**Kick-off: 3.5-inch SAS hard disk drive for servers**

Storage customers run racks of drives day and night and replace them one by one. They want a fast drive that fits the bays they already own. We plan 2,000,000 a year.

**Use**
- Store at least 5 TB, with a mean rotational wait below 5 ms.
- Average at most 14 W when busy, and draw at most 2.5 A from the 12 V line while spinning up. The host also supplies 5 V.
- Weigh at most 750 g.
- Work in rack air of 5 to 60 °C. Dust must stay out for life, though the room's air pressure changes.
- Survive shocks of 70 g running and 300 g at rest.
- If power fails, bring the heads to safety without help from the host.

**Fit**
- Outline to SFF-8301: at most 147 mm long and 26.1 mm high, and 101.6 ± 0.25 mm wide.
- Six 6-32 UNC holes in the bottom, in two rows 95.25 mm apart, at 41.28, 85.73 and 117.48 mm from the connector end.
- Three 6-32 UNC holes in each side, 6.35 mm above the bottom face, at 28.5, 70.1 and 130.1 mm from that end.
- Two-port plug to SFF-8482, placed by SFF-8323. Earths must mate first, because drives are swapped with the rack live. Each contact may carry 1.5 A.
- Four screws hold the drive in the host's carrier, whose lever pulls it straight off the backplane. The drive needs no latch of its own.

**Our shop**
We are a volume maker of precision metal and plastic parts, with clean-room assembly. Motors, disks, heads and chips come from specialists. Two limits matter: our coating line can't mask parts, and our presses drop their parts loose, so no strip can be fed on into another machine.

# The design

## What the 26.1 mm height allows

The height decides most of the layout. I design to 25.8 mm, which leaves 0.3 mm for scatter and the cover's bow. Bought 95 mm disks hold 1.5 TB each.

| Choice | Option | Result |
|---|---|---|
| Disks | 3 | 4.5 TB: too little |
| | **4, at 3.6 mm pitch** | 6 TB |
| | 5, same pitch | 25.8 + 3.6 = 29.4 mm: too high |
| Speed | 5400 rpm | half a turn takes 5.6 ms: too slow |
| | **7200 rpm** | 4.2 ms |
| | 10,000 rpm | drag power grows about with the cube of speed: the motor's 5 W becomes 13 W, leaving 1 W for the rest |
| Resting place of the heads | on the disk | a 300 g knock lifts them (below) |
| | **on a ramp beside it** | heads and disk never touch at rest |
| Circuit board | under the whole drive | the base reaches 25.3 mm under the motor: no room |
| | **under the actuator's end** | 3.2 mm between base and board, for chips and film |

The chips face the base, with an insulating film between. The board is 1 mm thick; its six layers and the chips aren't in the model yet.

## Keeping the disks clamped and clear

The motor is a bought fluid-bearing unit, since nothing in it rubs at speed. Its sleeve is bonded into a collar of the base that stands inside the stator, which saves height.

A dished spring clamp presses the disks and their 2.33 mm spacers onto the hub. It stays clear of the hub's end, so all the screw force reaches the stack: 6 x 0.09 N m / (0.2 x 2 mm) = 1350 N. At 300 g the 95 g stack pushes sideways with 280 N. Friction at its two ends, at a coefficient of 0.15, holds 405 N. The screws' locking patches take part of the torque, so I must still measure that 930 N of clamp force remains.

The chamber wall has 2° of draft, so its clearance falls from 0.93 mm at the first disk to 0.56 mm at the last. Three fins between the disks calm the air before it reaches the arms.

## Heads that survive a knock

A load beam presses each head down with 20 mN. Beam tip, gimbal and slider count for about 12 mg at the head. At 70 g they pull with 8 mN, so the head stays down. At 300 g they pull with 35 mN and would slap the disk, hence the ramp.

The arms are 1.1 mm thick and 34 mm long. As a plain aluminium strip, an arm bends 1.5 x 2700 x 2943 x 0.034⁴ / (69e9 x 0.0011²) = 0.19 mm at 300 g. With heads and holes I estimate 0.25 mm. The gap is 0.41 mm after mount plate and beam. The disk's own bending and the pulse's resonance must still be worked out.

The pivot post is pressed into the base, and a cover screw holds its other end, so it isn't a cantilever. A film closes that screw hole, which lies inside the gasket. A sprung tolerance ring grips comb and bearing cartridge from 5 to 60 °C: 40 °C of warming frees 12 x 13e-6 x 40 = 0.0062 mm of its 0.2 mm squeeze.

## Moving and parking the arm

A flat coil swings 34° between magnets on two steel yokes. With 210 turns, two 12.5 mm legs, a mean radius of 19.25 mm and an estimated 0.5 T, it gives 2 x 210 x 0.5 x 0.0125 x 19.25 = about 50.5 N mm an ampere.

A return spring would load the coil at every seek. Instead, the coasting motor feeds the coil when power fails. Four disks at 7200 rpm hold about 31 J, while 1 A through the 8 ohm coil takes 8 W for a fraction of a second. Whether the coasting motor gives the 8 V for this isn't shown yet. Two small magnets then hold the arm with an estimated 26 N mm, which the coil can overcome. A steel weight in the coil's window brings the centre of mass onto the pivot, so a straight knock hardly turns the arm.

## Shutting out dust

The moulded gasket bead is 1.8 mm high and is squeezed 0.5 mm at the screws (28%) and an estimated 0.35 mm where the cover bows most (19%). A carbon filter under a small cover hole lets pressure equalise. A second filter, in a corner of the chamber, catches dust thrown out by the disks.

## Pieces for two million a year

| Piece | Material | Process and what it asks |
|---|---|---|
| Base | aluminium A380 | die-cast with draft; coated all over, then seats milled bare, since we can't mask |
| Cover | stainless 304, 0.8 mm | pressed with shallow slopes; pierced afterwards |
| Gasket | EPDM | moulded onto the cover |
| Spacers | aluminium 6061-T6 | turned, lapped on both faces |
| Clamp; load beams | spring steel 301 | stamped, one thickness each |
| Mount plates, balance weight | stainless 304 | stamped |
| Pivot post | stainless 304 | cold-headed, ground on its fits |
| Comb | aluminium 6061-T6 | extruded, sawn, slit; one outline |
| Coil holder, air separator | PPS-GF40 | moulded; holder formed round coil and comb |
| Ramp | acetal | moulded round a steel bush |
| Yokes | steel DC01 | stamped, nickel-plated |
| Yoke pillars | steel C10C | cold-headed, drilled, plated |
| Crash stops | FKM | moulded |
| Board | FR4 | etched; parts on one side |
| Connector housing | PPS-GF40 | moulded round 31 contacts; withstands soldering |
| Wide contacts, service pins | brass C260 | stamped, gold-plated |
| Fine contacts | phosphor bronze | stamped, gold-plated |
| Labels, seal, insulator | PET | die-cut |

Zinc would cast well, but the base weighs about 230 g in aluminium; 2.4 times that breaks the 750 g limit.

Motor, disks, heads, magnets, coil, pivot cartridge, flexes, feed-through, filters and screws are bought.

## Building from the chamber outwards

1. Bond in the motor, press in the post, lay and seal the motor flex.
2. Lower the disks together with the air separator, whose fins lie between them. Clamp and balance.
3. Screw down the lower yoke and the ramp.
4. Build the head stack on the bench and set it on the post, heads on the ramp. Fit the feed-through.
5. Add the other pillars with their stops, the upper yoke, the filter and the cover. Seal the pivot screw and leak-test.
6. Solder the plug to the board and screw both on. Write servo tracks and test.

## Check against the brief

| Target | Verdict |
|---|---|
| Outline | met as drawn: 146.05 x 101.6 x 25.8 mm, against 147, 101.6 ± 0.25 and 26.1; scatter and bow in height still to be summed |
| Mounting holes, plug layout | met: at the standards' positions; earths lead the signals by 0.5 mm, together with the pre-charge contacts P3, P7 and P13; the host's socket puts earths P4 and P12 ahead of these |
| Host's carrier | met: 12 threaded holes for its four screws; no latch |
| 5 TB; 5 ms | met: 6 TB; 4.2 ms |
| 750 g | estimated 600 g without chips, 715 g specified; to be weighed |
| 14 W; 2.5 A | estimated 12.1 W and 2 A; to be tested |
| 1.5 A a contact | met: three 12 V contacts share the start current, 0.83 A each even at 2.5 A |
| 70 g and 300 g | not shown until clamp force and arm gap are settled; then to be tested |
| 5 to 60 °C, dust | to be tested; first work out the heat at the N48 magnets, which stand about 80 °C |
| Parking on power loss | motor's coasting voltage to be worked out, then tested |
| 2,000,000 a year | processes suit it; not costed |

Weak spots:
- The 12 V contacts narrow to 0.5 x 0.4 mm at the solder: at the estimated 2 A, or 0.7 A each, that is 3.5 A/mm² in brass, as hard on it as 6.6 A/mm² on copper. The neck is so short that it makes under 1 mW.
- At 1 A the 2.5 g coil warms about 8 °C a second, so the controller must pace the seeks.
- Contacts go into the mould loose, which costs handling; their feeder is still to be designed.
- The buffer memory's bus is not yet laid on the board.

design.py (build123d, millimetres) builds the pieces and their assembly, and ends with product, the parts list, where each made piece names the folder of its shop programs. Its other words: bodies: what moves as one, the first standing still; joins: how the copies of a body hold; joints: a tree, each at 0 in the pose drawn; stops: copies that meet at the end of a range; cables: drawn only; order: each copy with the way it comes from, and how far; show: about six seconds of the product at work; flexes: a piece that bends as the hinge; bends: pressed aside as the other moves; in_place: wound, tied or threaded where it sits; yearly: how many are made in a year; spec: the ratings, loads, sizes and flows of such a product; turn: leaves its place by turning; tools: tool points with their payload. Part 1 of 2:

FILE: design.py
"""3.5-inch, 7200 rpm SAS disk drive. It lies on its cover, with the connector end at y = 0."""
from math import asin, atan2, cos, degrees, radians, sin, tan

from build123d import *


def polar(radius, angle, centre=(0, 0)):
    return centre[0] + radius * cos(radians(angle)), centre[1] + radius * sin(radians(angle))


def both_sides(x, ys):
    return [(side * x, y) for side in (-1, 1) for y in ys]


# Outline and mounting holes: SFF-8301
WIDTH, LENGTH, HEIGHT, CORNER = 101.6, 146.05, 25.8, 3  # the standard's 26.1 is the greatest height; 0.3 is left for scatter and the cover's bow
BOTTOM_HOLES = both_sides(95.25 / 2, (41.28, 85.73, 117.48))
SIDE_HOLE_Y, SIDE_HOLE_Z = (28.5, 70.1, 130.1), HEIGHT - 6.35
# Threads: major diameter, pitch, tap drill
M2, M2_5, UNC_6_32 = (2, 0.4, 1.6), (2.5, 0.45, 2.05), (3.505, 0.794, 2.7)
SCREW_HOLE = 2.2  # clears M2

# Base, outside
DRAFT, CORE_DRAFT = 1, 2
RIM_Z, END_DECK_Z, STEP_Z, DECK_Z, NOTCH_Z, PLATEAU_Z, BULGE_Z, RAIL_Z = 3.3, 16.8, 19.4, 20.3, 20.7, 23.1, 25.3, 25.4
DECK_Y, PLATEAU_Y, RAIL_Y, RAIL_X = 9.4, 81, (17.6, 134.7), 47.6
SPINDLE = (0, LENGTH - WIDTH / 2)
PLATEAU_R, BULGE_R, BULGE_TOP_R = 52.3, 25, 21
NOTCH_AT, NOTCH_R, POCKET_Z = (0, 143), 6, 10.2
SIDE_PAD_W, STOCK = 8, 0.3
GATE_PAD_Y, GATE_PAD_Z = (77, 110), 15.7  # a flat on the right side, where the gate is milled off
EJECTORS, EJECTOR_D = [(-38, 90), (38, 90), (-35.5, 122), (29.5, 129.5)], 7
LUG = [(47.3, 0), (WIDTH / 2, 0), (WIDTH / 2, 4.5), (47.3, 4.5)]
RECESS_Z, FLEX_PAD_Z, FLEX_SLOPE_Y = 24.7, 21.7, (70.5, 79.5)
FLEX_CHANNEL = [(-9.5, 80), (-2.5, 71), (-2.5, 61), (15.5, 61), (15.5, 74), (10, 80)]

# Base, inside
FLOOR_Z, END_FLOOR_Z, SHROUD_R, WALL = 18.2, 14.7, 48.5, 2.5
COVER_SEAT_Z, COVER_SCREWS = 2.5, both_sides(46.8, (10, 70, 142))
MOTOR_BORE, MOTOR_COLLAR_R, MOTOR_SEAT_Z, MOTOR_WELL_Z = 9, 7, 18.5, 22.3
LEADS, LEAD_HOLE = [polar(9.5, angle, SPINDLE) for angle in (200, 247, 293, 340)], 2
FEED_AT, FEED_SEAT_Z, FEED_WINDOW, FEED_PLATE = (-23.5, 29), 17.9, (8, 16), (14, 29)
FEED_SCREWS = [(FEED_AT[0], FEED_AT[1] + dy) for dy in (-11.5, 11.5)]
FILTER_ANGLE, FILTER_R, FILTER_T, FILTER_H = 51, (49.8, 56), 1.5, 15
CORNER_CORE = [(45.5, 117), (48.2, 117), (48.2, 139), (43.8, 139), (43.8, 143.5), (35.1, 143.5), (42.5, 132.2), (42.5, 122.5)]
SMALL_CORES = [(-46, 4.5), (45.9, 5.6), (-46.3, 120)]

# Cover and gasket
COVER_T, COVER_INSET, EDGE_BREAK = 0.8, 0.5, 0.2
COVER_SLOPE, PANEL_R, PANEL_X, PANEL_Y, BREATHER_AT = 35, 46, 41, 8, (-22, 24)
GASKET_W, GASKET_H, GASKET_SEAT_W, GASKET_SEAT_Z = 1.5, 1.8, 2.55, 3.8
SEAL_D, SEAL_SEAT_Z = 16, 0.25

# Disk stack
DISKS, DISK_D, DISK_BORE, DISK_T, DISK_PITCH, FIRST_DISK_Z = 4, 95, 25, 1.27, 3.6, 4.55
DISK_Z = [FIRST_DISK_Z + k * DISK_PITCH for k in range(DISKS)]
SPACER_D, SPACER_BORE, SPACER_T = 31, DISK_BORE, DISK_PITCH - DISK_T
CLAMP_T, CLAMP_DISH, CLAMP_TOP_D, CLAMP_BORE = 1.2, 0.4, 25.2, 6.1
CLAMP_Z, HUB_END_Z = DISK_Z[0] - DISK_T / 2, 3.75
CLAMP_SCREWS, BALANCE_HOLES = ([polar(10, first + 60 * k) for k in range(6)] for first in (0, 30))
BALANCE_HOLE = 2
SEPARATOR_AT, SEPARATOR_ANGLE, SEPARATOR_R, FIN_L, FIN_T = (39, 58.5), 150, 3, 25, 1.2
FIN_Z = [z + (DISK_PITCH - FIN_T) / 2 for z in DISK_Z[:-1]]
SEPARATOR_SEAT_Z, SEPARATOR_PEG_X, SEPARATOR_LUG_R = FIN_Z[-1] + FIN_T + 0.4, -4.8, 1.6
SEPARATOR_PEG_AT = polar(SEPARATOR_PEG_X, SEPARATOR_ANGLE, SEPARATOR_AT)
PEG_D, PEG_H, PEG_HOLE_DEPTH = 1.5, 1.4, 2

# Actuator, with +x along the arms and the origin on the pivot
PIVOT, SWING, HEAD_X = (15, 40), 34, 51.5
PARK = degrees(atan2(SPINDLE[1] - PIVOT[1], SPINDLE[0] - PIVOT[0])) + 54
POST_D, POST_SEAT_Z, POST_END_Z, POST_ROOT_Z, COLLAR_D, COLLAR_T = 5, 17.9, 2.7, 21.7, 7.5, 1
POST_FIT, POST_SLIP, POST_TAP_DEPTH = POST_D + 0.03, POST_D - 0.03, 5
ARM_T, COMB_R, COMB_BORE, ARM_ROOT_X, SWAGE_X, SWAGE_D = 1.1, 7.5, 12, 7, 38.5, 2
DOVETAIL_X, KEY_W, KEY_DEPTH, LOBE_AT, LOBE_R, ARM_HOLE_X, ARM_HOLE = -10.2, 1.2, 1, polar(7.3, 252), 2.6, 30, 4
COMB_H, COMB_Z = DISKS * DISK_PITCH + ARM_T, DISK_Z[0] - DISK_PITCH / 2 - ARM_T / 2
CARTRIDGE_D, FLANGE_D, FLANGE_T, FLANGE_BORE, BORE_CHAMFER, RING_H, RING_Z = 11, 13.4, 0.7, 13.6, 0.15, 10, 4.7
PLATE_T, SWAGE_H, SWAGE_BORE, PLATE_X, PLATE_W = 0.15, 0.3, 1.82, (-2.5, 4), 4.6
BEAM_T, BEAM_ROOT_X, BEAM_BEND_X, BEAM_ANGLE, TAB_X = 0.05, 1.8, 5, -0.6, 19.5
FOLD_ANGLE, FOLD_RADIUS, FOLDS = 45, 0.2, [(5.9, 1.6, 0.45), (TAB_X, 0.05, 0.05)]  # the beam's rails at root and tip: x, half the web, leg
DIMPLE_X, DIMPLE_D, DIMPLE_H, GIMBAL_T, SLIDER_T = HEAD_X - SWAGE_X, 0.1, 0.06, 0.06, 0.23
FLEX_T, FLEX_W, FLEX_Z, STIFFENER_Y, GUIDE_X, GUIDE_R, UPRIGHT_X = 0.1, 6.5, 6.7, COMB_R + 0.4, 2, 1.3, 6
COIL_T, COIL_BAND, COIL_R, LEG_ANGLE, HOLDER_RIM = 2.4, 3, (11.8, 27), SWING / 2 + 5, 1.5  # each leg stays over its own pole
WEIGHT_T = 2
LATCH_R, LATCH_ANGLE, LATCH_LEAD, BALL_D, BALL_BOSS_R = 29.5, 28, 2.7, 2.5, 2.25
BALL_AT = polar(LATCH_R, 180 + LATCH_ANGLE)
RAMP_X, RAMP_SEAT_Z, RAMP_FOOT_T, RAMP_FOOT_R, RAMP_SCREW, RAMP_PEG = (57, 58.4, 59.4), 10.7, 2, 3.3, (62.5, 1), (61.5, 6)
RAMP_LIFT = [(-4.5, 0), (-2.4, 0.78), (-1.6, 0.78), (-0.9, 0.55), (1.2, 0.55), (3.2, 0.05)]  # y and height over the disk: nose, crest, rest, lead-in
REST_Y, ROOF_H, OUTER_ROOF_T, LIMITER_T = (-0.7, 1.2), 0.88, 0.35, 1
BUSH_D, BUSH_BORE, RAMP_BUSH = 4.6, 2.1, Pos(*RAMP_SCREW, RAMP_SEAT_Z - RAMP_FOOT_T)
ARM = Pos(*PIVOT) * Rot(Z=PARK)
RAMP_AT, PEG_AT = (tuple((ARM * Pos(*at)).position)[:2] for at in (RAMP_SCREW, RAMP_PEG))

# Voice-coil motor, with +x through the middle of the coil's swing
VCM_ANGLE = PARK + 180 - SWING / 2
YOKE_T, YOKE_R, YOKE_HOLE, YOKE_SEAT_Z, MAGNET_T, AIR_GAP = 3.5, (11.5, 27.5), 3.6, 17.6, 2.2, 0.5
MAGNET_R, MAGNET_ANGLE = (13, 25.5), SWING / 2 + LEG_ANGLE + 6
LATCH_PLACE, EAR_R = SWING / 2 + LATCH_ANGLE + LATCH_LEAD, 5.35
COIL_Z = YOKE_SEAT_Z - YOKE_T - MAGNET_T - AIR_GAP - COIL_T
PILLAR_R, BACK_PILLAR_R, PILLAR_D, PILLAR_H, SPIGOT_D, SPIGOT_H = 22, 31.5, 5, COIL_T + 2 * (AIR_GAP + MAGNET_T), YOKE_HOLE - 0.1, 1.5
STOP_D, STOP_H = 7, PILLAR_H - 0.4
PILLAR_ANGLE = SWING / 2 + LEG_ANGLE + degrees(asin((COIL_BAND / 2 + HOLDER_RIM + STOP_D / 2) / PILLAR_R))
PILLAR_PLACES = [(PILLAR_R, PILLAR_ANGLE), (PILLAR_R, -PILLAR_ANGLE), (BACK_PILLAR_R, 0)]  # the first two carry the crash stops
PILLARS = [polar(radius, VCM_ANGLE + angle, PIVOT) for radius, angle in PILLAR_PLACES]
PILLAR_Z, SPIGOT_Z, YOKE_BOSS_Z = YOKE_SEAT_Z - YOKE_T - PILLAR_H, YOKE_SEAT_Z - SPIGOT_H, 22.2

# Circuit board
BOARD_Z, BOARD_T, BOARD_NOTCH_R = 23.5, 1, 5
BOARD_OUTLINE = [(-40.2, 8.4), (45.2, 8.4), (45.2, 17.8), (47, 17.8), (47, 67.5), (39.7, 67.5), (39.7, 61.5), (29.5, 61.5), (14.3, 68),
                 (-8.3, 68), (-29, 76.5), (-38.6, 76.5), (-38.6, 71), (-47, 71), (-47, 18.2), (-40.2, 18.2)]
BOARD_SCREWS = [(-35.2, 73), (-44, 61), (16.4, 61), (42.7, 63.8), (-11.4, 31)]
PLUG_SCREWS, SHELF_Z = [(-36, 16), (41.3, 12.2)], 21.7
BOARD_PINS, BOARD_PIN_HOLE = [(-30.8, 41.2), (42.2, 19)], 2
MOTOR_PADS_AT, MOTOR_PAD_PITCH = (6, 64.5), 2
LABEL_T, MOTOR_LABEL_D, BOARD_LABEL, BOARD_LABEL_AT, INSULATOR_T = 0.1, 12.2, (8, 13), (-39.5, 28.7), 0.2

# Plug: SFF-8482, placed by SFF-8323
PLUG_X, PLUG_Z, TONGUE_W, TONGUE_T, TONGUE_Y = 20.68, HEIGHT - 3.5, 33.39, 1.23, (0.5, 4.9)
PLUG = Pos(PLUG_X, 0, PLUG_Z)
MOUTH_W, MOUTH_R, GUIDE_W, GUIDE_Z, GUIDE_BEVEL, PITCH, FINE_PITCH = 37.2, 1, 41.13, (21.8, 24.5), 0.45, 1.27, 0.8
GUIDE_END_Y = 7  # the socket's guide posts stand 1.9 ahead of its face
CONTACT_X = {f"S{n}": PLUG_X + (n - 13.5) * PITCH for n in range(1, 8)} | {f"P{n}": PLUG_X + (n - 2.5) * PITCH for n in range(1, 16)}
FIRST_MATE = ("S1", "S4", "S7", "S8", "S11", "S14", "P3", "P4", "P5", "P6", "P7", "P10", "P12", "P13")
KEY_X = (CONTACT_X["S7"] + CONTACT_X["P1"]) / 2
FINE_X = {f"S{n}": KEY_X + (11 - n) * FINE_PITCH for n in range(8, 15)}  # second port, under the key
SERVICE_X = (-20, -17.5)
HOUSING_X, HOUSING_Y, HOUSING_Z, ARM_END_Y, MOUTH_Z = (-43, 47.6), (0.3, 8.2), (17.1, 25.4), 17.2, 20
TAB, TAB_Z = (-6.3, -2, 6.2, 10.8), BOARD_Z + BOARD_T + 0.2
BAY_R, BAY_FLOOR_R = 0.5, 0.4  # all bays have corners of half the wall, against cracks
BAY_Z, BAYS = (18, 24.5), [(-42.1, -31.9, 7.2), (-30.9, -25.3, 7.2), (-24.1, -12.2, 6.2)]
# Contacts: tip y, blade width, thickness, height of the blade's middle, bend radius, bend angle
LONG_CONTACT = (0.9, 0.84, 0.4, PLUG_Z + 0.45, 0.5, 35)
SHORT_CONTACT = (1.4, *LONG_CONTACT[1:])
FINE_EARTH = (LONG_CONTACT[0], 0.45, 0.2, PLUG_Z - 0.54, 0.6, 60)
FINE_CONTACT = (SHORT_CONTACT[0], *FINE_EARTH[1:])
SERVICE_PIN = (0.9, 0.5, 0.5, 20, 0.5, 90)
JOG_Y, TAIL_Y, TAIL_W = 8.3, 12, 0.5


# Outlines and features that several pieces use

def polygon(points, radius=0):
    with BuildSketch() as s:
        Polygon(*points, align=None)
        if radius:
            fillet(s.vertices(), radius)
    return s.sketch


def rectangle(x0, x1, y0, y1, radius=0):
    return polygon([(x0, y0), (x1, y0), (x1, y1), (x0, y1)], radius)


def circles(points, radius):
    with BuildSketch() as s:
        with Locations(*points):
            Circle(radius)
    return s.sketch


def sector(r0, r1, half_angle, radius, wider=0):
    """Part of a ring about +x; its straight sides lie 'wider' outside the two radii."""
    start = wider / cos(radians(half_angle))
    x, y = polar(4 * r1, half_angle, (0, start))
    with BuildSketch() as s:
        Circle(r1)
        Circle(r0, mode=Mode.SUBTRACT)
        Polygon((0, -start), (x, -y), (x, y), *[(0, start)] * bool(wider), align=None, mode=Mode.INTERSECT)
        if radius:
            fillet(s.vertices().filter_by(lambda v: abs(v.Y) > 0.1), radius)
    return s.sketch


def prism(outline, z0, z1, taper=0, edge=0):
    """An outline at z0 drawn to z1. It narrows by the taper, and its far edge is rounded."""
    solids = []
    for face in outline.faces():
        with BuildPart() as p:
            extrude(face, abs(z1 - z0), dir=(0, 0, 1))
            if taper:
                draft(p.faces() - p.faces().filter_by(Plane.XY), Plane.XY, taper)
            if edge:
                fillet(p.edges().group_by(Axis.Z)[-1], edge)
        solids += p.solids()
    return Part([Pos(Z=z0) * (s if z1 > z0 else s.mirror(Plane.XY)) for s in solids])


def turned(profile):
    """A profile of (radius, z) revolved about z."""
    with BuildPart() as p:
        with BuildSketch(Plane.XZ):
            Polygon(*profile, align=None)
        revolve(axis=Axis.Z)
    return p.part


def ring(outside, bore, height):
    with BuildPart() as p:
        Cylinder(outside / 2, height, align=(Align.CENTER, Align.CENTER, Align.MIN))
        Hole(bore / 2)
    return p.part


def peg(at, z):
    return prism(circles([at], PEG_D / 2), z, z + PEG_H, edge=0.3)


def drill_depth(thread, depth):
    return depth + 1.5 * thread[1] + 0.05


def tapped(thread, depth):
    """A blind tapped hole from z = 0 downward, with the point of its drill."""
    major, minor, bottom = thread[0] / 2, thread[2] / 2, drill_depth(thread, depth)
    return turned([(0, 0.5), (major, 0.5), (major, -depth), (minor, -depth), (minor, -bottom), (0, -bottom - minor * tan(radians(20)))])


# Base

# Tapped holes: thread, places, height of the face, depth of thread
INSIDE_TAPS = [(M2_5, COVER_SCREWS, COVER_SEAT_Z, 5), (M2, PILLARS, SPIGOT_Z, 4.3), (M2, [RAMP_AT], RAMP_SEAT_Z, 3.7), (M2, FEED_SCREWS, FEED_SEAT_Z, 3.6),
               (M2, [SEPARATOR_AT], SEPARATOR_SEAT_Z, 3.9)]
OUTSIDE_TAPS = [(UNC_6_32, BOTTOM_HOLES, HEIGHT, 4.8), (M2, BOARD_SCREWS, BOARD_Z, 3.7), (M2, PLUG_SCREWS, SHELF_Z, 3.9)]
SIDE_TAP_DEPTH, BOTTOM_CHAMFER_D = 4.8, 4
PEG_HOLES = [(PEG_AT, RAMP_SEAT_Z), (SEPARATOR_PEG_AT, SEPARATOR_SEAT_Z)]
FILTER = Pos(*SPINDLE) * Rot(Z=FILTER_ANGLE)


def footprint(inset=0):
    return rectangle(inset - WIDTH / 2, WIDTH / 2 - inset, inset, LENGTH - inset, CORNER - inset)


def chamber_outline():
    """The shroud round the disks, the actuator's bay and the filter's corner"""
    inner, boss, far = WIDTH / 2 - WALL, COVER_SCREWS[-1][0] - 4.5, SPINDLE[1] + SHROUD_R
    half = [(boss, WALL), (boss, 14.5), (inner, 14.5), (inner, 65.5), (boss, 65.5), (boss, 80)]
    with BuildSketch() as s:
        Polygon(*half, *[(-x, y) for x, y in half[::-1]], align=None)
        Polygon((0, 115), (40.2, 115), (40.2, 131.6), (32.2, far), (0, far), align=None)
        with Locations(SPINDLE):
            Circle(SHROUD_R)
        fillet(s.vertices().filter_by(lambda v: abs(v.X) > 1), 2.6)
    return s.sketch


def plateau_outline():
    """The raised floor over the disks, with its tongue to the board's far screw."""
    with BuildSketch() as s:
        with Locations(SPINDLE):
            Circle(PLATEAU_R)
        add(rectangle(-60, 60, 0, PLATEAU_Y), mode=Mode.SUBTRACT)
        Polygon((-49.5, PLATEAU_Y), (-40, PLATEAU_Y), (-40, 68), (-29.5, 68), (-29.5, PLATEAU_Y), (49.5, PLATEAU_Y), (49.5, 126), (43, 126),
                (43, 133), (34.5, LENGTH), (0, LENGTH), (0, 124), (-49.5, 124), align=None)
        add(rectangle(-49.5, 49.5, 0, LENGTH), mode=Mode.INTERSECT)
        fillet(s.vertices().filter_by(lambda v: abs(v.X) < 49), 2)
    return s.sketch


def outside_pockets():
    """Cores beside the shroud, into which the side holes open."""
    with BuildSketch() as s:
        for side in (-1, 1):
            add(polygon([(side * 42.5, 67.5), (side * RAIL_X, 67.5), (side * RAIL_X, 79.5)][::side], 1))
        with BuildSketch() as corner:
            add(rectangle(-RAIL_X, -10, 124.5, LENGTH - WALL))
            add(circles([SPINDLE], PLATEAU_R + 0.2), mode=Mode.SUBTRACT)
            fillet(corner.vertices(), 1.3)
    return s.sketch


def sealant_outline(grow=0):
    with BuildSketch() as s:
        Circle(13 + grow)
        Polygon((-14, -0.7 + grow), (-14, -4.6 - grow), (-3, -11.3 - grow), (3, -11.3 - grow), (14, -4.6 - grow), (14, -0.7 + grow), align=None, mode=Mode.INTERSECT)
        fillet(s.vertices(), 2.5)
    return Pos(*SPINDLE) * s.sketch


def flex_slope(lift, depth):
    """What lies 'depth' under the path of the motor flex, itself lifted off the base."""
    path = [(55, FLEX_PAD_Z), (FLEX_SLOPE_Y[0], FLEX_PAD_Z), (FLEX_SLOPE_Y[1], RECESS_Z), (100, RECESS_Z)]
    with BuildPart() as p:
        with BuildSketch(Plane.YZ):
            Polygon(*[(y, z + lift - depth) for y, z in path], *[(y, z + lift) for y, z in path[::-1]], align=None)
        extrude(amount=20, both=True)
    return p.part


def across(side, x0, x1, y0, y1, radius=0):
    """A rectangle on the left (-1) or right (1) side."""
    return rectangle(*sorted((side * x0, side * x1)), y0, y1, radius)

def make_base_casting(stock=0):
    """The die casting, with stock on the faces that are milled."""
    half, sides, under, foot = WIDTH / 2, (-1, 1), DECK_Z - 1, DECK_Z - 0.05
    side_boss = [across(s, 43, 49.5, SIDE_HOLE_Y[0] - 3.7, SIDE_HOLE_Y[0] + 3.7, 1.5) for s in sides]
    deck = [(49, DECK_Y + 0.2), (49, 20), (50, 20), (50, 90)]
    w, l = (size / 2 for size in FEED_WINDOW)
    with BuildPart() as bulge:
        with BuildSketch(Plane.XZ) as profile:
            Polygon((0, under), (BULGE_R + 2.5, under), (BULGE_R + 2.5, foot), (BULGE_R + 0.7, foot), (BULGE_R + 0.5, PLATEAU_Z - 0.5), (BULGE_TOP_R, BULGE_Z), (0, BULGE_Z), align=None)
            fillet(profile.vertices().filter_by(lambda v: BULGE_R < v.X < BULGE_R + 1), 1)
            fillet(profile.vertices().filter_by(lambda v: v.X == BULGE_TOP_R), 5)
        revolve(axis=Axis.Z)
    with BuildPart() as blend:
        with BuildSketch(Plane.YZ):
            add(rectangle(PLATEAU_Y - 0.7, PLATEAU_Y + 1, under, foot + 1.1))
            add(circles([(PLATEAU_Y - 0.7, foot + 1.1)], 1.1), mode=Mode.SUBTRACT)
        extrude(amount=48.5, both=True)
    with BuildPart() as rail:
        add(prism(rectangle(RAIL_X, half, *RAIL_Y), RIM_Z, RAIL_Z, DRAFT))
        fillet(rail.edges().group_by(Axis.Z)[-1].sort_by(Axis.Y)[0], 2)
        fillet(rail.edges().group_by(Axis.Z)[-1], 0.6)
        add(prism(rectangle(RAIL_X, half, DECK_Y, RAIL_Y[0] + 3), RIM_Z, STEP_Z, DRAFT, 1))
    with BuildPart() as p:
        # Decks, plateau and motor bulge
        add([prism(footprint(), RIM_Z, END_DECK_Z, DRAFT, 1.2),
             prism(polygon(deck + [(-x, y) for x, y in deck[::-1]]), RIM_Z, DECK_Z, DRAFT, 1.2),
             prism(plateau_outline(), RIM_Z, PLATEAU_Z, DRAFT, 1.2),
             Pos(*SPINDLE) * bulge.part, blend.part])
        # Side rails with their steps, bottom bosses, pads of the side holes and gate pad
        add([rail.part, rail.part.mirror(Plane.YZ)])
        add([prism((circles([(x, y)], 3.5) + across(1, x, 2 * x, y - 3.5, y + 3.5)) & footprint(), RIM_Z, HEIGHT + stock, DRAFT) for x, y in BOTTOM_HOLES])
        pads = [(across(s, 49, half + 2 * STOCK, y - SIDE_PAD_W / 2, y + SIDE_PAD_W / 2), PLATEAU_Z) for s in sides for y in SIDE_HOLE_Y]
        add([prism(pad, RIM_Z, z, 0.6) for pad, z in pads + [(rectangle(49, half + 2 * STOCK, *GATE_PAD_Y), GATE_PAD_Z)]])
        # Slope for the motor flex; bosses and locating pins under the board
        add([prism(polygon(FLEX_CHANNEL), under, HEIGHT) & flex_slope(0, 6),
             prism(circles(BOARD_SCREWS, 2.8), under, BOARD_Z + stock, 3),
             prism(circles(PLUG_SCREWS, 2.4), under, SHELF_Z + stock, 3),
             prism(circles(FEED_SCREWS, 2.6), under, PLATEAU_Z, 3, 0.5),
             prism(circles(PILLARS, 2.4), under, YOKE_BOSS_Z, 3, 0.5),
             prism(circles([PIVOT], 5.5), under, POST_ROOT_Z, 3, 0.5),
             prism(circles(BOARD_PINS, 1.6), under, PLATEAU_Z, 3),
             prism(circles(BOARD_PINS, 0.9), PLATEAU_Z, BOARD_Z + BOARD_T, 3, 0.3),
             *[prism(boss, under, PLATEAU_Z - 0.3, 3, 0.8) for boss in side_boss]])
        # End notch, outside cores, ejector seats, channel and recess of the motor flex
        recess = circles([SPINDLE], 7) + sealant_outline(0.4) + polygon([(-12.5, 89), (-6, 79.8), (6, 79.8), (12.5, 89)])
        add([prism(circles([NOTCH_AT], NOTCH_R) + rectangle(-NOTCH_R, NOTCH_R, NOTCH_AT[1], 150), NOTCH_Z, HEIGHT, -8),
             prism(outside_pockets(), DECK_Z + 0.01, POCKET_Z, CORE_DRAFT, 0.8),
             prism(polygon(FLEX_CHANNEL) & rectangle(-20, 20, 68, 90), DECK_Z, HEIGHT) & flex_slope(6, 6),
             prism(circles(EJECTORS, EJECTOR_D / 2), PLATEAU_Z - 0.1, HEIGHT),
             prism(recess, RECESS_Z, HEIGHT)], mode=Mode.SUBTRACT)
        # Chamber, motor well and corner core
        add([prism(chamber_outline(), RIM_Z, FLOOR_Z, CORE_DRAFT, 1),
             prism(circles([SPINDLE], 22), FLOOR_Z, 20, 10, 0.8),
             prism(circles([SPINDLE], 17.3), FLOOR_Z, MOTOR_WELL_Z, 4, 0.8),
             prism(polygon(CORNER_CORE, 1.4), RIM_Z, END_FLOOR_Z, CORE_DRAFT, 0.8),
             prism(circles(SMALL_CORES, 1.7), RIM_Z, 12.7, CORE_DRAFT, 0.8)], mode=Mode.SUBTRACT)
        # Floor step, bosses in the chamber, and the rib and post whose grooves hold the filter
        holder = Rot(Z=2) * sector(SHROUD_R - 0.5, SHROUD_R + 2.7, 7, 1.2) + rectangle(FILTER_R[1] - 1.7, FILTER_R[1] + 2, -2.8, 2.8, 1)
        add([prism(rectangle(-44, 44, 1, DECK_Y + WALL), END_DECK_Z - 0.1, END_FLOOR_Z, 3, 0.8),
             prism(rectangle(-44, 44, DECK_Y + 0.5, DECK_Y + WALL), END_DECK_Z - 0.1, FLOOR_Z + 0.1),
             prism(FILTER * holder, FLOOR_Z + 0.1, GASKET_SEAT_Z + 0.2, CORE_DRAFT),
             prism(circles(PLUG_SCREWS, 2.8), FLOOR_Z + 0.1, 15.7, 3, 0.8),
             prism(circles(BOARD_SCREWS, 2.5), FLOOR_Z + 0.1, FLOOR_Z - 0.6, 10),
             *[prism(boss, FLOOR_Z + 0.1, 16, 3, 0.8) for boss in side_boss]])
        add(prism(FILTER * rectangle(FILTER_R[0] - 0.1, FILTER_R[1] + 0.1, -FILTER_T / 2 - 0.15, FILTER_T / 2 + 0.15, 0.5), GASKET_SEAT_Z, FLOOR_Z, DRAFT), mode=Mode.SUBTRACT)
        # Corner lug; seats of cover, motor, separator, pivot, yoke, ramp and feed-through
        shelf = ARM * rectangle(RAMP_X[2] + 0.2, 70, RAMP_SCREW[1] - 6, RAMP_PEG[1] + 2.5, 1.5) & rectangle(-49.5, 0, 0, 66.8)
        add([prism(footprint() & polygon(LUG, 1.2), RIM_Z, COVER_SEAT_Z, 15),
             prism(circles(COVER_SCREWS, 2.5), RIM_Z, COVER_SEAT_Z - stock, 5),
             prism(circles([SPINDLE], MOTOR_COLLAR_R), MOTOR_WELL_Z, MOTOR_SEAT_Z - stock, 5),
             prism(circles([SEPARATOR_AT], SEPARATOR_R), FLOOR_Z, SEPARATOR_SEAT_Z - stock, 5),
             prism(circles([SEPARATOR_PEG_AT], 2.5), FLOOR_Z, SEPARATOR_SEAT_Z - stock, 5),
             prism(circles([PIVOT], 4.5), FLOOR_Z, POST_SEAT_Z - stock, 5),
             prism(circles(PILLARS, 3.2), FLOOR_Z, YOKE_SEAT_Z - stock, 5),
             prism(circles(PILLARS, SPIGOT_D / 2 + 2 * stock), YOKE_SEAT_Z, SPIGOT_Z - stock, 5 if stock else 0),
             prism(shelf, FLOOR_Z + 0.1, RAMP_SEAT_Z + 0.5, CORE_DRAFT),
             prism(circles([RAMP_AT], 2.6) + circles([PEG_AT], 1.5), RAMP_SEAT_Z + 0.5, RAMP_SEAT_Z - stock, 5),
             prism(Pos(*FEED_AT) * rectangle(-7.5, 7.5, -15, 15, 3), FLOOR_Z, FEED_SEAT_Z - stock, 5)])
        add(prism(Pos(*FEED_AT) * rectangle(-w, w, -l, l, 1.5), FEED_SEAT_Z - 1, DECK_Z + 0.01, 3), mode=Mode.SUBTRACT)
    return p.part


def make_base():
    holes = [Pos(x, y, z) * Rot(X=turn) * tapped(thread, depth) for taps, turn in ((INSIDE_TAPS, 180), (OUTSIDE_TAPS, 0)) for thread, places, z, depth in taps for x, y in places]
    holes += [Pos(side * WIDTH / 2, y, SIDE_HOLE_Z) * Rot(Y=side * 90) * tapped(UNC_6_32, SIDE_TAP_DEPTH) for side in (-1, 1) for y in SIDE_HOLE_Y]
    holes += [prism(circles(places, d / 2), RIM_Z, HEIGHT) for places, d in (([SPINDLE], MOTOR_BORE), ([PIVOT], POST_D), (LEADS, LEAD_HOLE))]
    holes += [Pos(*at, z) * turned([(0, -1), (M2[2] / 2, -1), (M2[2] / 2, PEG_HOLE_DEPTH), (0, PEG_HOLE_DEPTH + 0.3)]) for at, z in PEG_HOLES]
    with BuildPart() as p:
        add(make_base_casting())
        Box(WIDTH, 3 * LENGTH, 3 * HEIGHT, mode=Mode.INTERSECT)
        add(prism(offset(chamber_outline(), GASKET_SEAT_W), 0, GASKET_SEAT_Z), mode=Mode.SUBTRACT)  # the gasket's milled seat
        add(holes, mode=Mode.SUBTRACT)
        with Locations([(x, y, HEIGHT) for x, y in BOTTOM_HOLES]):
            CounterSinkHole(1, BOTTOM_CHAMFER_D / 2, 1.5, 90)
    return p.part


# Cover

def cover_outline():
    with BuildSketch() as s:
        add(footprint(COVER_INSET))
        add(rectangle(LUG[0][0] - 1.8, WIDTH, -5, LUG[2][1] + 1, 1.5), mode=Mode.SUBTRACT)
    return s.sketch


def cover_form(depth):
    """All that lies on the chamber's side of a face 'depth' inside the cover's outer face"""
    shift, rise = depth * tan(radians(COVER_SLOPE / 2)), COVER_SEAT_Z - COVER_T
    flange = rise + depth
    with BuildSketch() as panel:
        add(circles([SPINDLE], PANEL_R - shift) + rectangle(shift - PANEL_X, PANEL_X - shift, PANEL_Y + shift, 90, 12 - shift))
        fillet(panel.vertices().filter_by(lambda v: 50 < v.Y < 90), 8 + shift)
    with BuildPart() as p:
        add(prism(rectangle(-60, 60, -10, LENGTH + 10), flange, 12))
        add(prism(panel.sketch, flange, depth, 90 - COVER_SLOPE))
        add(prism(circles([PIVOT], 6.2 + shift), depth, flange, 90 - COVER_SLOPE), mode=Mode.SUBTRACT)
        inner = p.edges().filter_by(lambda e: abs(e.center().X) < 55 and -5 < e.center().Y < LENGTH + 5)
        fillet(inner.filter_by(lambda e: abs(e.center().Z - depth) < 0.01), 2.4 - depth)
        inner = p.edges().filter_by(lambda e: abs(e.center().X) < 55 and -5 < e.center().Y < LENGTH + 5)
        fillet(inner.filter_by(lambda e: abs(e.center().Z - flange) < 0.01), 1.6 + depth)
        add(prism(circles([PIVOT], SEAL_D / 2 + 1.8), depth, depth + SEAL_SEAT_Z, 80), mode=Mode.SUBTRACT)
    return p.part


COVER_HOLES = [(at, 2.9) for at in COVER_SCREWS + [PIVOT]] + [(BREATHER_AT, 1.2)]


def make_cover():
    with BuildPart() as p:
        add(cover_form(0) - cover_form(COVER_T))
        add(prism(cover_outline(), -1, 5), mode=Mode.INTERSECT)
        flanges = p.faces().filter_by(Plane.XY).filter_by(lambda f: f.bounding_box().size.X > 2 * PANEL_R)
        chamfer([edge for face in flanges for edge in face.outer_wire().edges()], EDGE_BREAK)
        for at, d in COVER_HOLES:
            with Locations(at):
                Hole(d / 2)
    return p.part


def make_gasket():
    """A tapered bead of 35 Shore A, moulded onto the cover. It is squeezed by 0.5 at the screws and by 0.35 where the cover bows most."""
    return prism(offset(chamber_outline(), GASKET_W) - chamber_outline(), 0, GASKET_H, 13, 0.3)


def make_pivot_seal():
    """Closes the one cover screw that lies inside the gasket"""
    return prism(circles([(0, 0)], SEAL_D / 2), 0, LABEL_T)


def make_breather_filter():
    return prism(rectangle(-9, 9, -6, 6, 3), 0, 3, 10, 1)


def make_recirculation_filter():
    """It stands on the floor in two grooves, which narrow and pinch it; the cover keeps it in."""
    return prism(rectangle(*FILTER_R, -FILTER_T / 2, FILTER_T / 2), 0, FILTER_H)


# Spindle

def make_motor_stator():
    """Bearing sleeve, wound stator and its four leads. The base's collar stands inside the stator, and the sleeve is bonded into it
    with heat-cured epoxy; z as in the drive."""
    recess = MOTOR_COLLAR_R + 0.3
    with BuildPart() as p:
        add(turned([(0, 6.7), (5, 6.7), (5, 17.7), (13, 17.7), (13, 21.3), (recess, 21.3), (recess, MOTOR_SEAT_Z), (MOTOR_BORE / 2 - 0.02, MOTOR_SEAT_Z),
                    (MOTOR_BORE / 2 - 0.02, RECESS_Z - 0.2), (0, RECESS_Z - 0.2)]))
        add(prism(Pos(0, -SPINDLE[1]) * circles(LEADS, 0.3), 21.3, RECESS_Z + 0.2))
    return p.part


def make_motor_hub():
    """Hub with disk flange and magnet skirt; z as in the drive."""
    flange_z, r = DISK_Z[-1] + DISK_T / 2, DISK_BORE / 2 - 0.02
    with BuildPart() as p:
        add(turned([(0, 2.4), (3, 2.4), (3, HUB_END_Z), (r, HUB_END_Z), (r, flange_z), (16, flange_z), (16, 21.5), (13.3, 21.5), (13.3, 17.3), (5.03, 17.3), (5.03, 6.67), (0, 6.67)]))
        with Locations([Pos(x, y, HUB_END_Z) * Rot(X=180) for x, y in CLAMP_SCREWS]):
            add(tapped(M2, 4.6), mode=Mode.SUBTRACT)
    return p.part


def make_disk():
    return ring(DISK_D, DISK_BORE, DISK_T)


def make_disk_spacer():
    return ring(SPACER_D, SPACER_BORE, SPACER_T)


def make_disk_clamp():
    """A dished spring clear of the hub's end. Its screws, at 0.09 Nm, press the stack onto the hub's flange with 1400 N.
    The disks are pushed to opposite sides in turn; the spare holes take balance plugs as each rotor needs, and are drawn empty"""
    top, foot, rim = CLAMP_TOP_D / 2, CLAMP_TOP_D / 2 + CLAMP_DISH, SPACER_D / 2
    under = [(CLAMP_BORE / 2, CLAMP_DISH), (top, CLAMP_DISH), (foot, 0), (rim, 0)]
    with BuildPart() as p:
        add(turned(under + [(r, z + CLAMP_T) for r, z in under[::-1]]))
        for places, d in ((CLAMP_SCREWS, SCREW_HOLE), (BALANCE_HOLES, BALANCE_HOLE)):
            with Locations(places):
                Hole(d / 2)
    return p.part


def make_air_separator():
    """Three fins between the disks calm the wind before it reaches the arms. A peg sets their angle; z as in the drive."""
    with BuildPart() as p:
        add(prism(circles([(0, 0)], SEPARATOR_R), FIN_Z[0], SEPARATOR_SEAT_Z))
        with BuildSketch(*[Plane.XY.offset(z) for z in FIN_Z]) as fin:
            Polygon((0, -SEPARATOR_R), (FIN_L, -2), (FIN_L, 2), (0, SEPARATOR_R), align=None)
            fillet(fin.vertices().group_by(Axis.X)[-1], 1.5)
        extrude(amount=FIN_T)
        add(prism(circles([(SEPARATOR_PEG_X, 0)], SEPARATOR_LUG_R) + rectangle(SEPARATOR_PEG_X, 0, -SEPARATOR_LUG_R, SEPARATOR_LUG_R), FIN_Z[-1], SEPARATOR_SEAT_Z))
        add(peg((SEPARATOR_PEG_X, 0), SEPARATOR_SEAT_Z))
        Hole(SCREW_HOLE / 2)
    return p.part


def make_motor_flex():
    """Polyimide with four copper traces, from the motor's leads down to the pads under the board."""
    x, y = MOTOR_PADS_AT
    spine = [(0, 84.5, 2.1), (0, 79.3, 2.1), (5, 74.3, 1.5), (6, 71, 1.15), (x, 68.5, 1.15), (x, y + 1.5, MOTOR_PAD_PITCH), (x, y - 2, MOTOR_PAD_PITCH)]

    def strip(left, right):
        return polygon([(x + left * pitch, y) for x, y, pitch in spine] + [(x + right * pitch, y) for x, y, pitch in spine[::-1]])

    with BuildPart() as p:
        film = sealant_outline() + polygon([(-9, 88), (-4.2, 83), (4.2, 83), (9, 88)]) + strip(-2, 2) - circles([SPINDLE], 6.5)
        add(prism(film, DECK_Z, HEIGHT) & flex_slope(0.12, 0.12))
        for k in range(-2, 2):
            add(prism(strip(k + 0.15, k + 0.85) - sealant_outline(), DECK_Z, HEIGHT) & flex_slope(0.2, 0.1))
        add(prism(circles(LEADS, 0.32), DECK_Z, HEIGHT), mode=Mode.SUBTRACT)
    return p.part


def make_sealant():
    with BuildPart() as p:
        with BuildSketch() as s:
            add(sealant_outline() - circles([SPINDLE], MOTOR_LABEL_D / 2 + 0.1))
            fillet(s.vertices().filter_by(lambda v: abs(v.X) < 7 and v.Y > SPINDLE[1] - 2), 0.8)
        extrude(amount=0.7)
        fillet(p.edges().group_by(Axis.Z)[-1], 0.55)
        add(prism(circles(LEADS, 0.3), 0, 0.08), mode=Mode.SUBTRACT)
    return p.part


# Actuator

def make_pivot_post():
    """z = 0 is the face of the collar that seats on the base."""
    root, end, fit, slip = POST_ROOT_Z - POST_SEAT_Z, POST_END_Z - POST_SEAT_Z, POST_FIT / 2, POST_SLIP / 2
    with BuildPart() as p:
        add(turned([(0, end), (slip - 0.2, end), (slip, end + 0.2), (slip, -COLLAR_T), (COLLAR_D / 2, -COLLAR_T), (COLLAR_D / 2, 0), (fit, 0), (fit, root - 0.3), (fit - 0.3, root), (0, root)]))
        add(Pos(Z=end) * Rot(X=180) * tapped(M2_5, POST_TAP_DEPTH), mode=Mode.SUBTRACT)
    return p.part


def make_pivot_shaft():
    """Hollow shaft and inner rings of the cartridge; z as in the drive."""
    r, end = POST_D / 2, POST_SEAT_Z - COLLAR_T
    return turned([(r, COVER_SEAT_Z), (3.2, COVER_SEAT_Z), (3.2, 3.1), (4.5, 3.1), (4.5, 3.7), (3.7, 3.7), (3.7, 15.7), (4.5, 15.7), (4.5, 16.3), (3.6, 16.3), (3.6, end), (r, end)])


def make_pivot_sleeve():
    """Its flange sets the height of the heads, and its groove traps the tolerance ring; z as in the drive."""
    groove, land, flange, end = CARTRIDGE_D / 2, COMB_BORE / 2 - 0.05, FLANGE_D / 2, COMB_Z + COMB_H
    low, high, seat = RING_Z - 0.1, RING_Z + RING_H + 0.1, end - FLANGE_T
    return turned([(4.7, 3), (land - 0.2, 3), (land, 3.5), (land, low), (groove, low), (groove, high), (land, high), (land, seat), (flange, seat), (flange, end),
                   (4.7, end), (4.7, 15.67), (3.73, 15.67), (3.73, 3.73), (4.7, 3.73)])

def make_tolerance_ring():
    """Its sprung waves grip comb and cartridge, hot or cold."""
    r = CARTRIDGE_D / 2 - 0.01
    with BuildPart() as p:
        with BuildSketch():
            Circle(r + 0.1)
            with PolarLocations(COMB_BORE / 2 - 0.6, 18):
                Circle(0.7)
            Circle(r, mode=Mode.SUBTRACT)
            Rectangle(COMB_BORE, 0.5, rotation=10, align=(Align.MIN, Align.CENTER), mode=Mode.SUBTRACT)
        extrude(amount=RING_H)
    return p.part


def comb_outline():
    """The extruded section: hub, tapered arm, flat for the preamplifier, a lobe that balances it, and dovetail for the coil holder."""
    with BuildSketch() as s:
        Circle(COMB_R)
        Polygon((0, -6.4), (ARM_ROOT_X, -5.7), (SWAGE_X + 2.5, -2.3), (SWAGE_X + 2.5, 2.3), (12, 5.2), (ARM_ROOT_X, COMB_R), (0, COMB_R), align=None)
        Polygon((-7, -1.7), (-7, 1.7), (DOVETAIL_X, 3.4), (DOVETAIL_X, -3.4), align=None)
        add(circles([LOBE_AT], LOBE_R))
        fillet(s.vertices().filter_by(lambda v: abs(v.X) > 1 and v.Y != 0), 0.8)
    return s.sketch


def holder_key():
    """A groove across the dovetail; the coil holder fills it, and so can't slide along the pivot. z = 0 is the holder's face."""
    return prism(rectangle(DOVETAIL_X - 0.5, DOVETAIL_X + KEY_DEPTH, -4, 4), (COIL_T - KEY_W) / 2, (COIL_T + KEY_W) / 2)


def make_comb():
    with BuildPart() as p:
        extrude(comb_outline(), COMB_H, dir=(0, 0, 1))
        with Locations((0, 0, COMB_H)):
            CounterBoreHole(COMB_BORE / 2, FLANGE_BORE / 2, FLANGE_T)
        with Locations((0, 0, COMB_H - FLANGE_T)):
            CounterSinkHole(COMB_BORE / 2, COMB_BORE / 2 + BORE_CHAMFER, counter_sink_angle=90)
        for x, d in ((SWAGE_X, SWAGE_D), (ARM_HOLE_X, ARM_HOLE)):
            with Locations((x, 0)):
                Hole(d / 2)
        with Locations([(ARM_ROOT_X, 0, ARM_T + k * DISK_PITCH) for k in range(DISKS)]):
            Box(40, 20, DISK_PITCH - ARM_T, align=(Align.MIN, Align.CENTER, Align.MIN), mode=Mode.SUBTRACT)
        add(Pos(Z=COIL_Z - COMB_Z) * holder_key(), mode=Mode.SUBTRACT)
    return p.part


def coil_outline():
    return Rot(Z=180) * sector(*COIL_R, LEG_ANGLE, COIL_BAND + 0.8, COIL_BAND / 2)


def make_voice_coil():
    with BuildPart() as p:
        with BuildSketch():
            add(coil_outline())
            offset(amount=-COIL_BAND, mode=Mode.SUBTRACT)
        extrude(amount=COIL_T)
    return p.part


def weight_outline():
    return offset(coil_outline(), -COIL_BAND - 0.1)


def make_balance_weight():
    """Non-magnetic steel in the coil's window. It brings the head stack's centre of mass onto the pivot, so that a knock doesn't swing it."""
    return prism(weight_outline(), 0, WEIGHT_T)


def make_coil_holder():
    """Moulded round the coil and the latch ball, and onto the comb's dovetail; its flanks meet the crash stops."""
    with BuildPart() as p:
        with BuildSketch():
            add(Rot(Z=180) * sector(COMB_R - 1.5, COIL_R[1] + HOLDER_RIM, LEG_ANGLE, 1, COIL_BAND / 2 + HOLDER_RIM))
            add(circles([BALL_AT], BALL_BOSS_R))
            add([coil_outline(), comb_outline()], mode=Mode.SUBTRACT)
        extrude(amount=COIL_T)
        add(holder_key())
        add(Pos(*BALL_AT, COIL_T / 2) * make_latch_ball(), mode=Mode.SUBTRACT)
    return p.part


def make_latch_ball():
    with BuildPart() as p:
        Sphere(BALL_D / 2)
    return p.part


def make_latch_magnet():
    """One on each yoke, unlike poles facing. They stand LATCH_LEAD past the parked ball, and draw the holder onto its stop with 26 N mm.
    Parked, the coil gives 52 N mm an ampere, and has 1 A at the least."""
    return prism(circles([(0, 0)], 2), 0, MAGNET_T, edge=0.2)


def make_mount_plate():
    """Its collar drops into the arm's hole with 0.03 of play, and a 1.9 ball then swages it 0.05 into the wall. It is drawn unswaged"""
    with BuildPart() as p:
        add(prism(rectangle(*PLATE_X, -PLATE_W / 2, PLATE_W / 2, 0.5), 0, PLATE_T))
        add(prism(circles([(0, 0)], (SWAGE_BORE + PLATE_T) / 2), 0, -SWAGE_H))
        Hole(SWAGE_BORE / 2)
    return p.part


BEAM_WINDOW = (BEAM_BEND_X - 0.7, BEAM_BEND_X + 0.7, -1.2, 1.2)
HINGE = Pos(BEAM_BEND_X) * Rot(Y=-BEAM_ANGLE) * Pos(-BEAM_BEND_X)


def beam_section(x, web, leg):
    """The web at x, with its two rails folded away from the disk."""
    with BuildSketch(Plane.YZ.offset(x)) as s:
        with BuildLine():
            flat = Line((-web, BEAM_T / 2), (web, BEAM_T / 2))
            for end, way in ((0, -1), (1, 1)):
                fold = JernArc(flat @ end, (way, 0), FOLD_RADIUS + BEAM_T / 2, -way * FOLD_ANGLE)
                PolarLine(fold @ 1, leg, direction=fold % 1)
        trace(line_width=BEAM_T)
    return s.sketch


def make_load_beam():
    """It bends only at its hinge window, and presses its dimple onto the gimbal with 20 mN. Its rails run out into a trough,
    the lift tab, whose round side rides the ramp."""
    x, web, _ = FOLDS[0]
    with BuildPart() as arm:
        loft([beam_section(*fold) for fold in FOLDS], ruled=True)
        add(prism(rectangle(BEAM_BEND_X - 0.01, x, -web, web), 0, BEAM_T))
        for z, mode in ((BEAM_T, Mode.ADD), (0, Mode.SUBTRACT)):
            with Locations((DIMPLE_X, 0, z + DIMPLE_H / 2)):
                Cone(DIMPLE_D / 2 + DIMPLE_H, DIMPLE_D / 2, DIMPLE_H, mode=mode)
    with BuildPart() as p:
        add([prism(rectangle(BEAM_ROOT_X, BEAM_BEND_X, -web, web), 0, BEAM_T), HINGE * arm.part])
        add(prism(rectangle(*BEAM_WINDOW, 0.3), -1, 1), mode=Mode.SUBTRACT)
    return p.part


def make_gimbal():
    """A foil welded to the beam. Its tongue lies on the dimple and lets the slider pitch and roll; two piezo bars sway it across the track."""
    foil, top = GIMBAL_T / 2, DIMPLE_H + GIMBAL_T
    with BuildPart() as p:
        with BuildSketch(Plane.XZ):
            Polygon((-4.5, 0), (-3.5, 0), (-1.9, DIMPLE_H), (0.7, DIMPLE_H), (0.7, top), (-0.7, top), (-0.7, DIMPLE_H + foil), (-1.9, DIMPLE_H + foil),
                    (-3.5, foil), (-4.5, foil), align=None)
        extrude(amount=0.55, both=True)
        add(prism(rectangle(-3.3, -2, -0.35, 0.35, 0.1), -1, 1), mode=Mode.SUBTRACT)
        with Locations([(-1.3, y, top) for y in (-0.35, 0.35)]):
            Box(0.9, 0.25, GIMBAL_T)
    return p.part


def make_slider():
    return prism(rectangle(-0.62, 0.62, -0.35, 0.35), 0, SLIDER_T)


def make_preamplifier():
    """The head flex's stiffened end on the comb's flat, with its chip and the round guide that pinches and leads the ribbon; z as in the drive."""
    guide, foot_z = circles([(GUIDE_X, STIFFENER_Y + FLEX_T + GUIDE_R)], GUIDE_R), FLEX_Z + FLEX_W
    with BuildPart() as p:
        add(prism(rectangle(0, ARM_ROOT_X - 0.3, COMB_R, STIFFENER_Y), COMB_Z + 0.3, COMB_Z + COMB_H - 0.3))
        add(prism(rectangle(4.3, 6.5, STIFFENER_Y, STIFFENER_Y + 0.6), 7.2, 12.7))
        add(prism(guide, FLEX_Z, foot_z))
        add(prism(guide + rectangle(GUIDE_X - GUIDE_R, GUIDE_X + GUIDE_R, STIFFENER_Y, STIFFENER_Y + GUIDE_R), foot_z, foot_z + 0.8))
    return p.part


def make_head_flex():
    """It laps the stiffener, wraps its guide, and runs in a free loop to the clip on the feed-through's upright."""
    x, y = FEED_AT[0] + UPRIGHT_X + FLEX_T / 2, FEED_AT[1]
    with BuildPart() as p:
        with BuildSketch():
            with BuildLine():
                lap = Line(*[(ARM * Pos(at, STIFFENER_Y + FLEX_T / 2)).position for at in (GUIDE_X + 2, GUIDE_X)])
                wrap = JernArc(lap @ 1, lap % 1, GUIDE_R + FLEX_T / 2, -120)
                loop = Spline(wrap @ 1, (-9, 19), (x, y - 2), tangents=(wrap % 1, (0, 1)))
                Line(loop @ 1, (x, y + 7))
            trace(line_width=FLEX_T)
        extrude(amount=FLEX_W, dir=(0, 0, 1))
    return p.part


def make_feed_through():
    """Sealed 20-way connector on its bracket; z = 0 lies on the base. Its gasket and spring contacts are drawn as they sit pressed."""
    w, l = (size / 2 for size in FEED_PLATE)
    with BuildPart() as p:
        add(prism(rectangle(-w, w, -l, l, 3), 0, -2))
        add(prism(rectangle(UPRIGHT_X - 1.2, UPRIGHT_X, -8, 8) + rectangle(UPRIGHT_X + FLEX_T, w, -2, 3, 0.4), -2, -12))  # upright and ribbon clip
        add(prism(rectangle(-3.3, 3.3, -7.3, 7.3, 1), 0, BOARD_Z - FEED_SEAT_Z - 0.5))
        with Locations((0, 0, BOARD_Z - FEED_SEAT_Z - 0.25)):
            with GridLocations(3.6, PITCH, 2, 10):
                Box(1.4, 0.5, 0.5)
        with Locations([(0, y - FEED_AT[1]) for _, y in FEED_SCREWS]):
            Hole(SCREW_HOLE / 2)
    return p.part


def make_ramp():
    """A finger at each disk's edge lifts two tabs over a crest onto their rest. There roofs trap the tabs, and limiters stand between
    the sliders. A bush takes the screw's load, and a peg stops it turning; z as in the drive."""
    (first, _), (last, _), (x, y) = RAMP_LIFT[0], RAMP_LIFT[-1], RAMP_SCREW
    slot, width, middle = DISK_T / 2 + ROOF_H, REST_Y[1] - REST_Y[0], sum(REST_Y) / 2
    low, high = DISK_Z[0] - slot - OUTER_ROOF_T, DISK_Z[-1] + slot + OUTER_ROOF_T
    with BuildPart() as p:
        add(prism(rectangle(*RAMP_X[1:], first, last), low, high))
        with BuildSketch(Plane.YZ.offset(RAMP_X[0])):
            add(rectangle(*REST_Y, low, high))
            with Locations([(0, z) for z in DISK_Z]):
                Rectangle(2 * width, 2 * slot, mode=Mode.SUBTRACT)
                Polygon(*[(y, -DISK_T / 2 - h) for y, h in RAMP_LIFT], *[(y, DISK_T / 2 + h) for y, h in RAMP_LIFT[::-1]], align=None)
        extrude(amount=RAMP_X[1] - RAMP_X[0])
        with BuildSketch(Plane.YZ.offset(RAMP_X[0])):
            with Locations([(middle, z) for z in DISK_Z]):
                RectangleRounded(width, LIMITER_T, 0.3)
        extrude(amount=HEAD_X - 0.9 - RAMP_X[0], taper=0.6)
        add(prism(circles([RAMP_SCREW], RAMP_FOOT_R) + rectangle(RAMP_X[1], x, y - RAMP_FOOT_R, RAMP_PEG[1] + 1.5), RAMP_SEAT_Z, RAMP_SEAT_Z - RAMP_FOOT_T))
        add(peg(RAMP_PEG, RAMP_SEAT_Z))
        add(RAMP_BUSH * make_ramp_bush(0), mode=Mode.SUBTRACT)
    return p.part


def make_ramp_bush(bore=BUSH_BORE):
    """Moulded into the ramp, which fills its groove."""
    r, waist = BUSH_D / 2, [(BUSH_D / 2, 0.6), (BUSH_D / 2 - 0.4, 0.6)]
    return turned([(bore / 2, 0), (r, 0), *waist, *[(x, RAMP_FOOT_T - z) for x, z in waist[::-1]], (r, RAMP_FOOT_T), (bore / 2, RAMP_FOOT_T)])


# Voice-coil motor

YOKE_HOLES = [polar(*place) for place in PILLAR_PLACES]


def yoke_outline():
    """Widest in the middle, where all the flux crosses from pole to pole."""
    with BuildSketch() as s:
        add(sector(*YOKE_R, PILLAR_ANGLE + 14.5, 0))
        add(circles([YOKE_HOLES[2], polar(LATCH_R + 2.3 - EAR_R, LATCH_PLACE)], EAR_R))  # for the back pillar and the latch magnet
        fillet(s.vertices().filter_by(lambda v: 1 < abs(v.Y) < 10), 5)
        fillet(s.vertices().filter_by(lambda v: v.X < 10 or v.Y > 15), 2)
    return s.sketch


def make_yoke():
    with BuildPart() as p:
        extrude(yoke_outline(), YOKE_T, dir=(0, 0, 1))
        with Locations(YOKE_HOLES):
            Hole(YOKE_HOLE / 2)
    return p.part


def make_magnet():
    return prism(sector(*MAGNET_R, MAGNET_ANGLE, 2), 0, MAGNET_T)


def pillar_profile(bore):
    r, spigot, end = PILLAR_D / 2, SPIGOT_D / 2, SPIGOT_H
    half = [(bore / 2, -end), (spigot - 0.15, -end), (spigot, 0.3 - end), (spigot, 0), (r - 0.2, 0), (r, 0.3)]
    return half + [(x, PILLAR_H - z) for x, z in half[::-1]]


def make_yoke_pillar():
    """Its spigots locate one yoke on the other; those of the base locate the lower yoke."""
    return turned(pillar_profile(SCREW_HOLE))


def make_crash_stop():
    """Stretched 9 % over its pillar, and trapped between the yokes."""
    return ring(STOP_D, PILLAR_D - 0.4, STOP_H)


# Board and plug

def board_outline():
    with BuildSketch() as s:
        Polygon(*BOARD_OUTLINE, align=None)
        add(circles([at for at in BOTTOM_HOLES if at[1] < 60], BOARD_NOTCH_R), mode=Mode.SUBTRACT)
        fillet(s.vertices(), 0.8)
        with Locations((0, BOARD_OUTLINE[0][1])):
            SlotOverall(4.4, 1.2, rotation=90, mode=Mode.SUBTRACT)
    return s.sketch


def make_board():
    with BuildPart() as p:
        extrude(board_outline(), BOARD_T, dir=(0, 0, 1))
        for places, d in ((BOARD_SCREWS + PLUG_SCREWS, SCREW_HOLE), (BOARD_PINS, BOARD_PIN_HOLE)):
            with Locations(places):
                Hole(d / 2)
    return p.part


def make_motor_connector():
    """Four spring contacts, drawn as they sit pressed on the motor flex; z = 0 lies on the board."""
    with BuildPart() as p:
        add(prism(rectangle(-4.2, 4.2, -2, 2), 0, -1.1))
        with Locations((0, 0, -1.1)):
            with GridLocations(MOTOR_PAD_PITCH, 0, 4, 1):
                Box(0.7, 1.4, BOARD_Z - FLEX_PAD_Z - 1.3, align=(Align.CENTER, Align.CENTER, Align.MAX))
    return p.part


def insulator_outline():
    """A film between the chips and the base. One tab peeps out."""
    with BuildSketch() as s:
        Polygon((-16, 14), (9, 14), (9, 23), (38, 23), (38, 40), (31, 40), (31, 50), (38, 50), (38, 67), (33.5, 67), (33.5, 57), (-6, 57), (-6, 65), (-38, 65), (-38, 47), (-16, 47),
                (-16, 36), (-7, 36), (-7, 26), (-16, 26), align=None)
        fillet(s.vertices(), 1.5)
        add(circles([PIVOT], 6), mode=Mode.SUBTRACT)
    return s.sketch


def make_insulator():
    return prism(insulator_outline(), 0, INSULATOR_T)


def make_motor_label():
    return prism(circles([(0, 0)], MOTOR_LABEL_D / 2), 0, LABEL_T)


def make_board_label():
    w, l = (size / 2 for size in BOARD_LABEL)
    return prism(rectangle(-w, w, -l, l, 1), 0, LABEL_T)


def jog(kind):
    """A contact's step up to the board: its height, and the straight between its two bends."""
    tip, width, t, z, radius, angle = kind
    rise = BOARD_Z - t / 2 - z
    return rise, (rise - (2 * radius + t) * (1 - cos(radians(angle)))) / sin(radians(angle))


def contact_outline(kind, end=TAIL_Y):
    tip, blade, tail = kind[0], kind[1] / 2, min(kind[1], TAIL_W) / 2
    half = [(blade - 0.12, tip), (blade, tip + 0.3), *([(blade, 6.2), (tail, 6.6)] if blade > tail else []), (tail, end)]
    return half + [(-x, y) for x, y in half[::-1]]
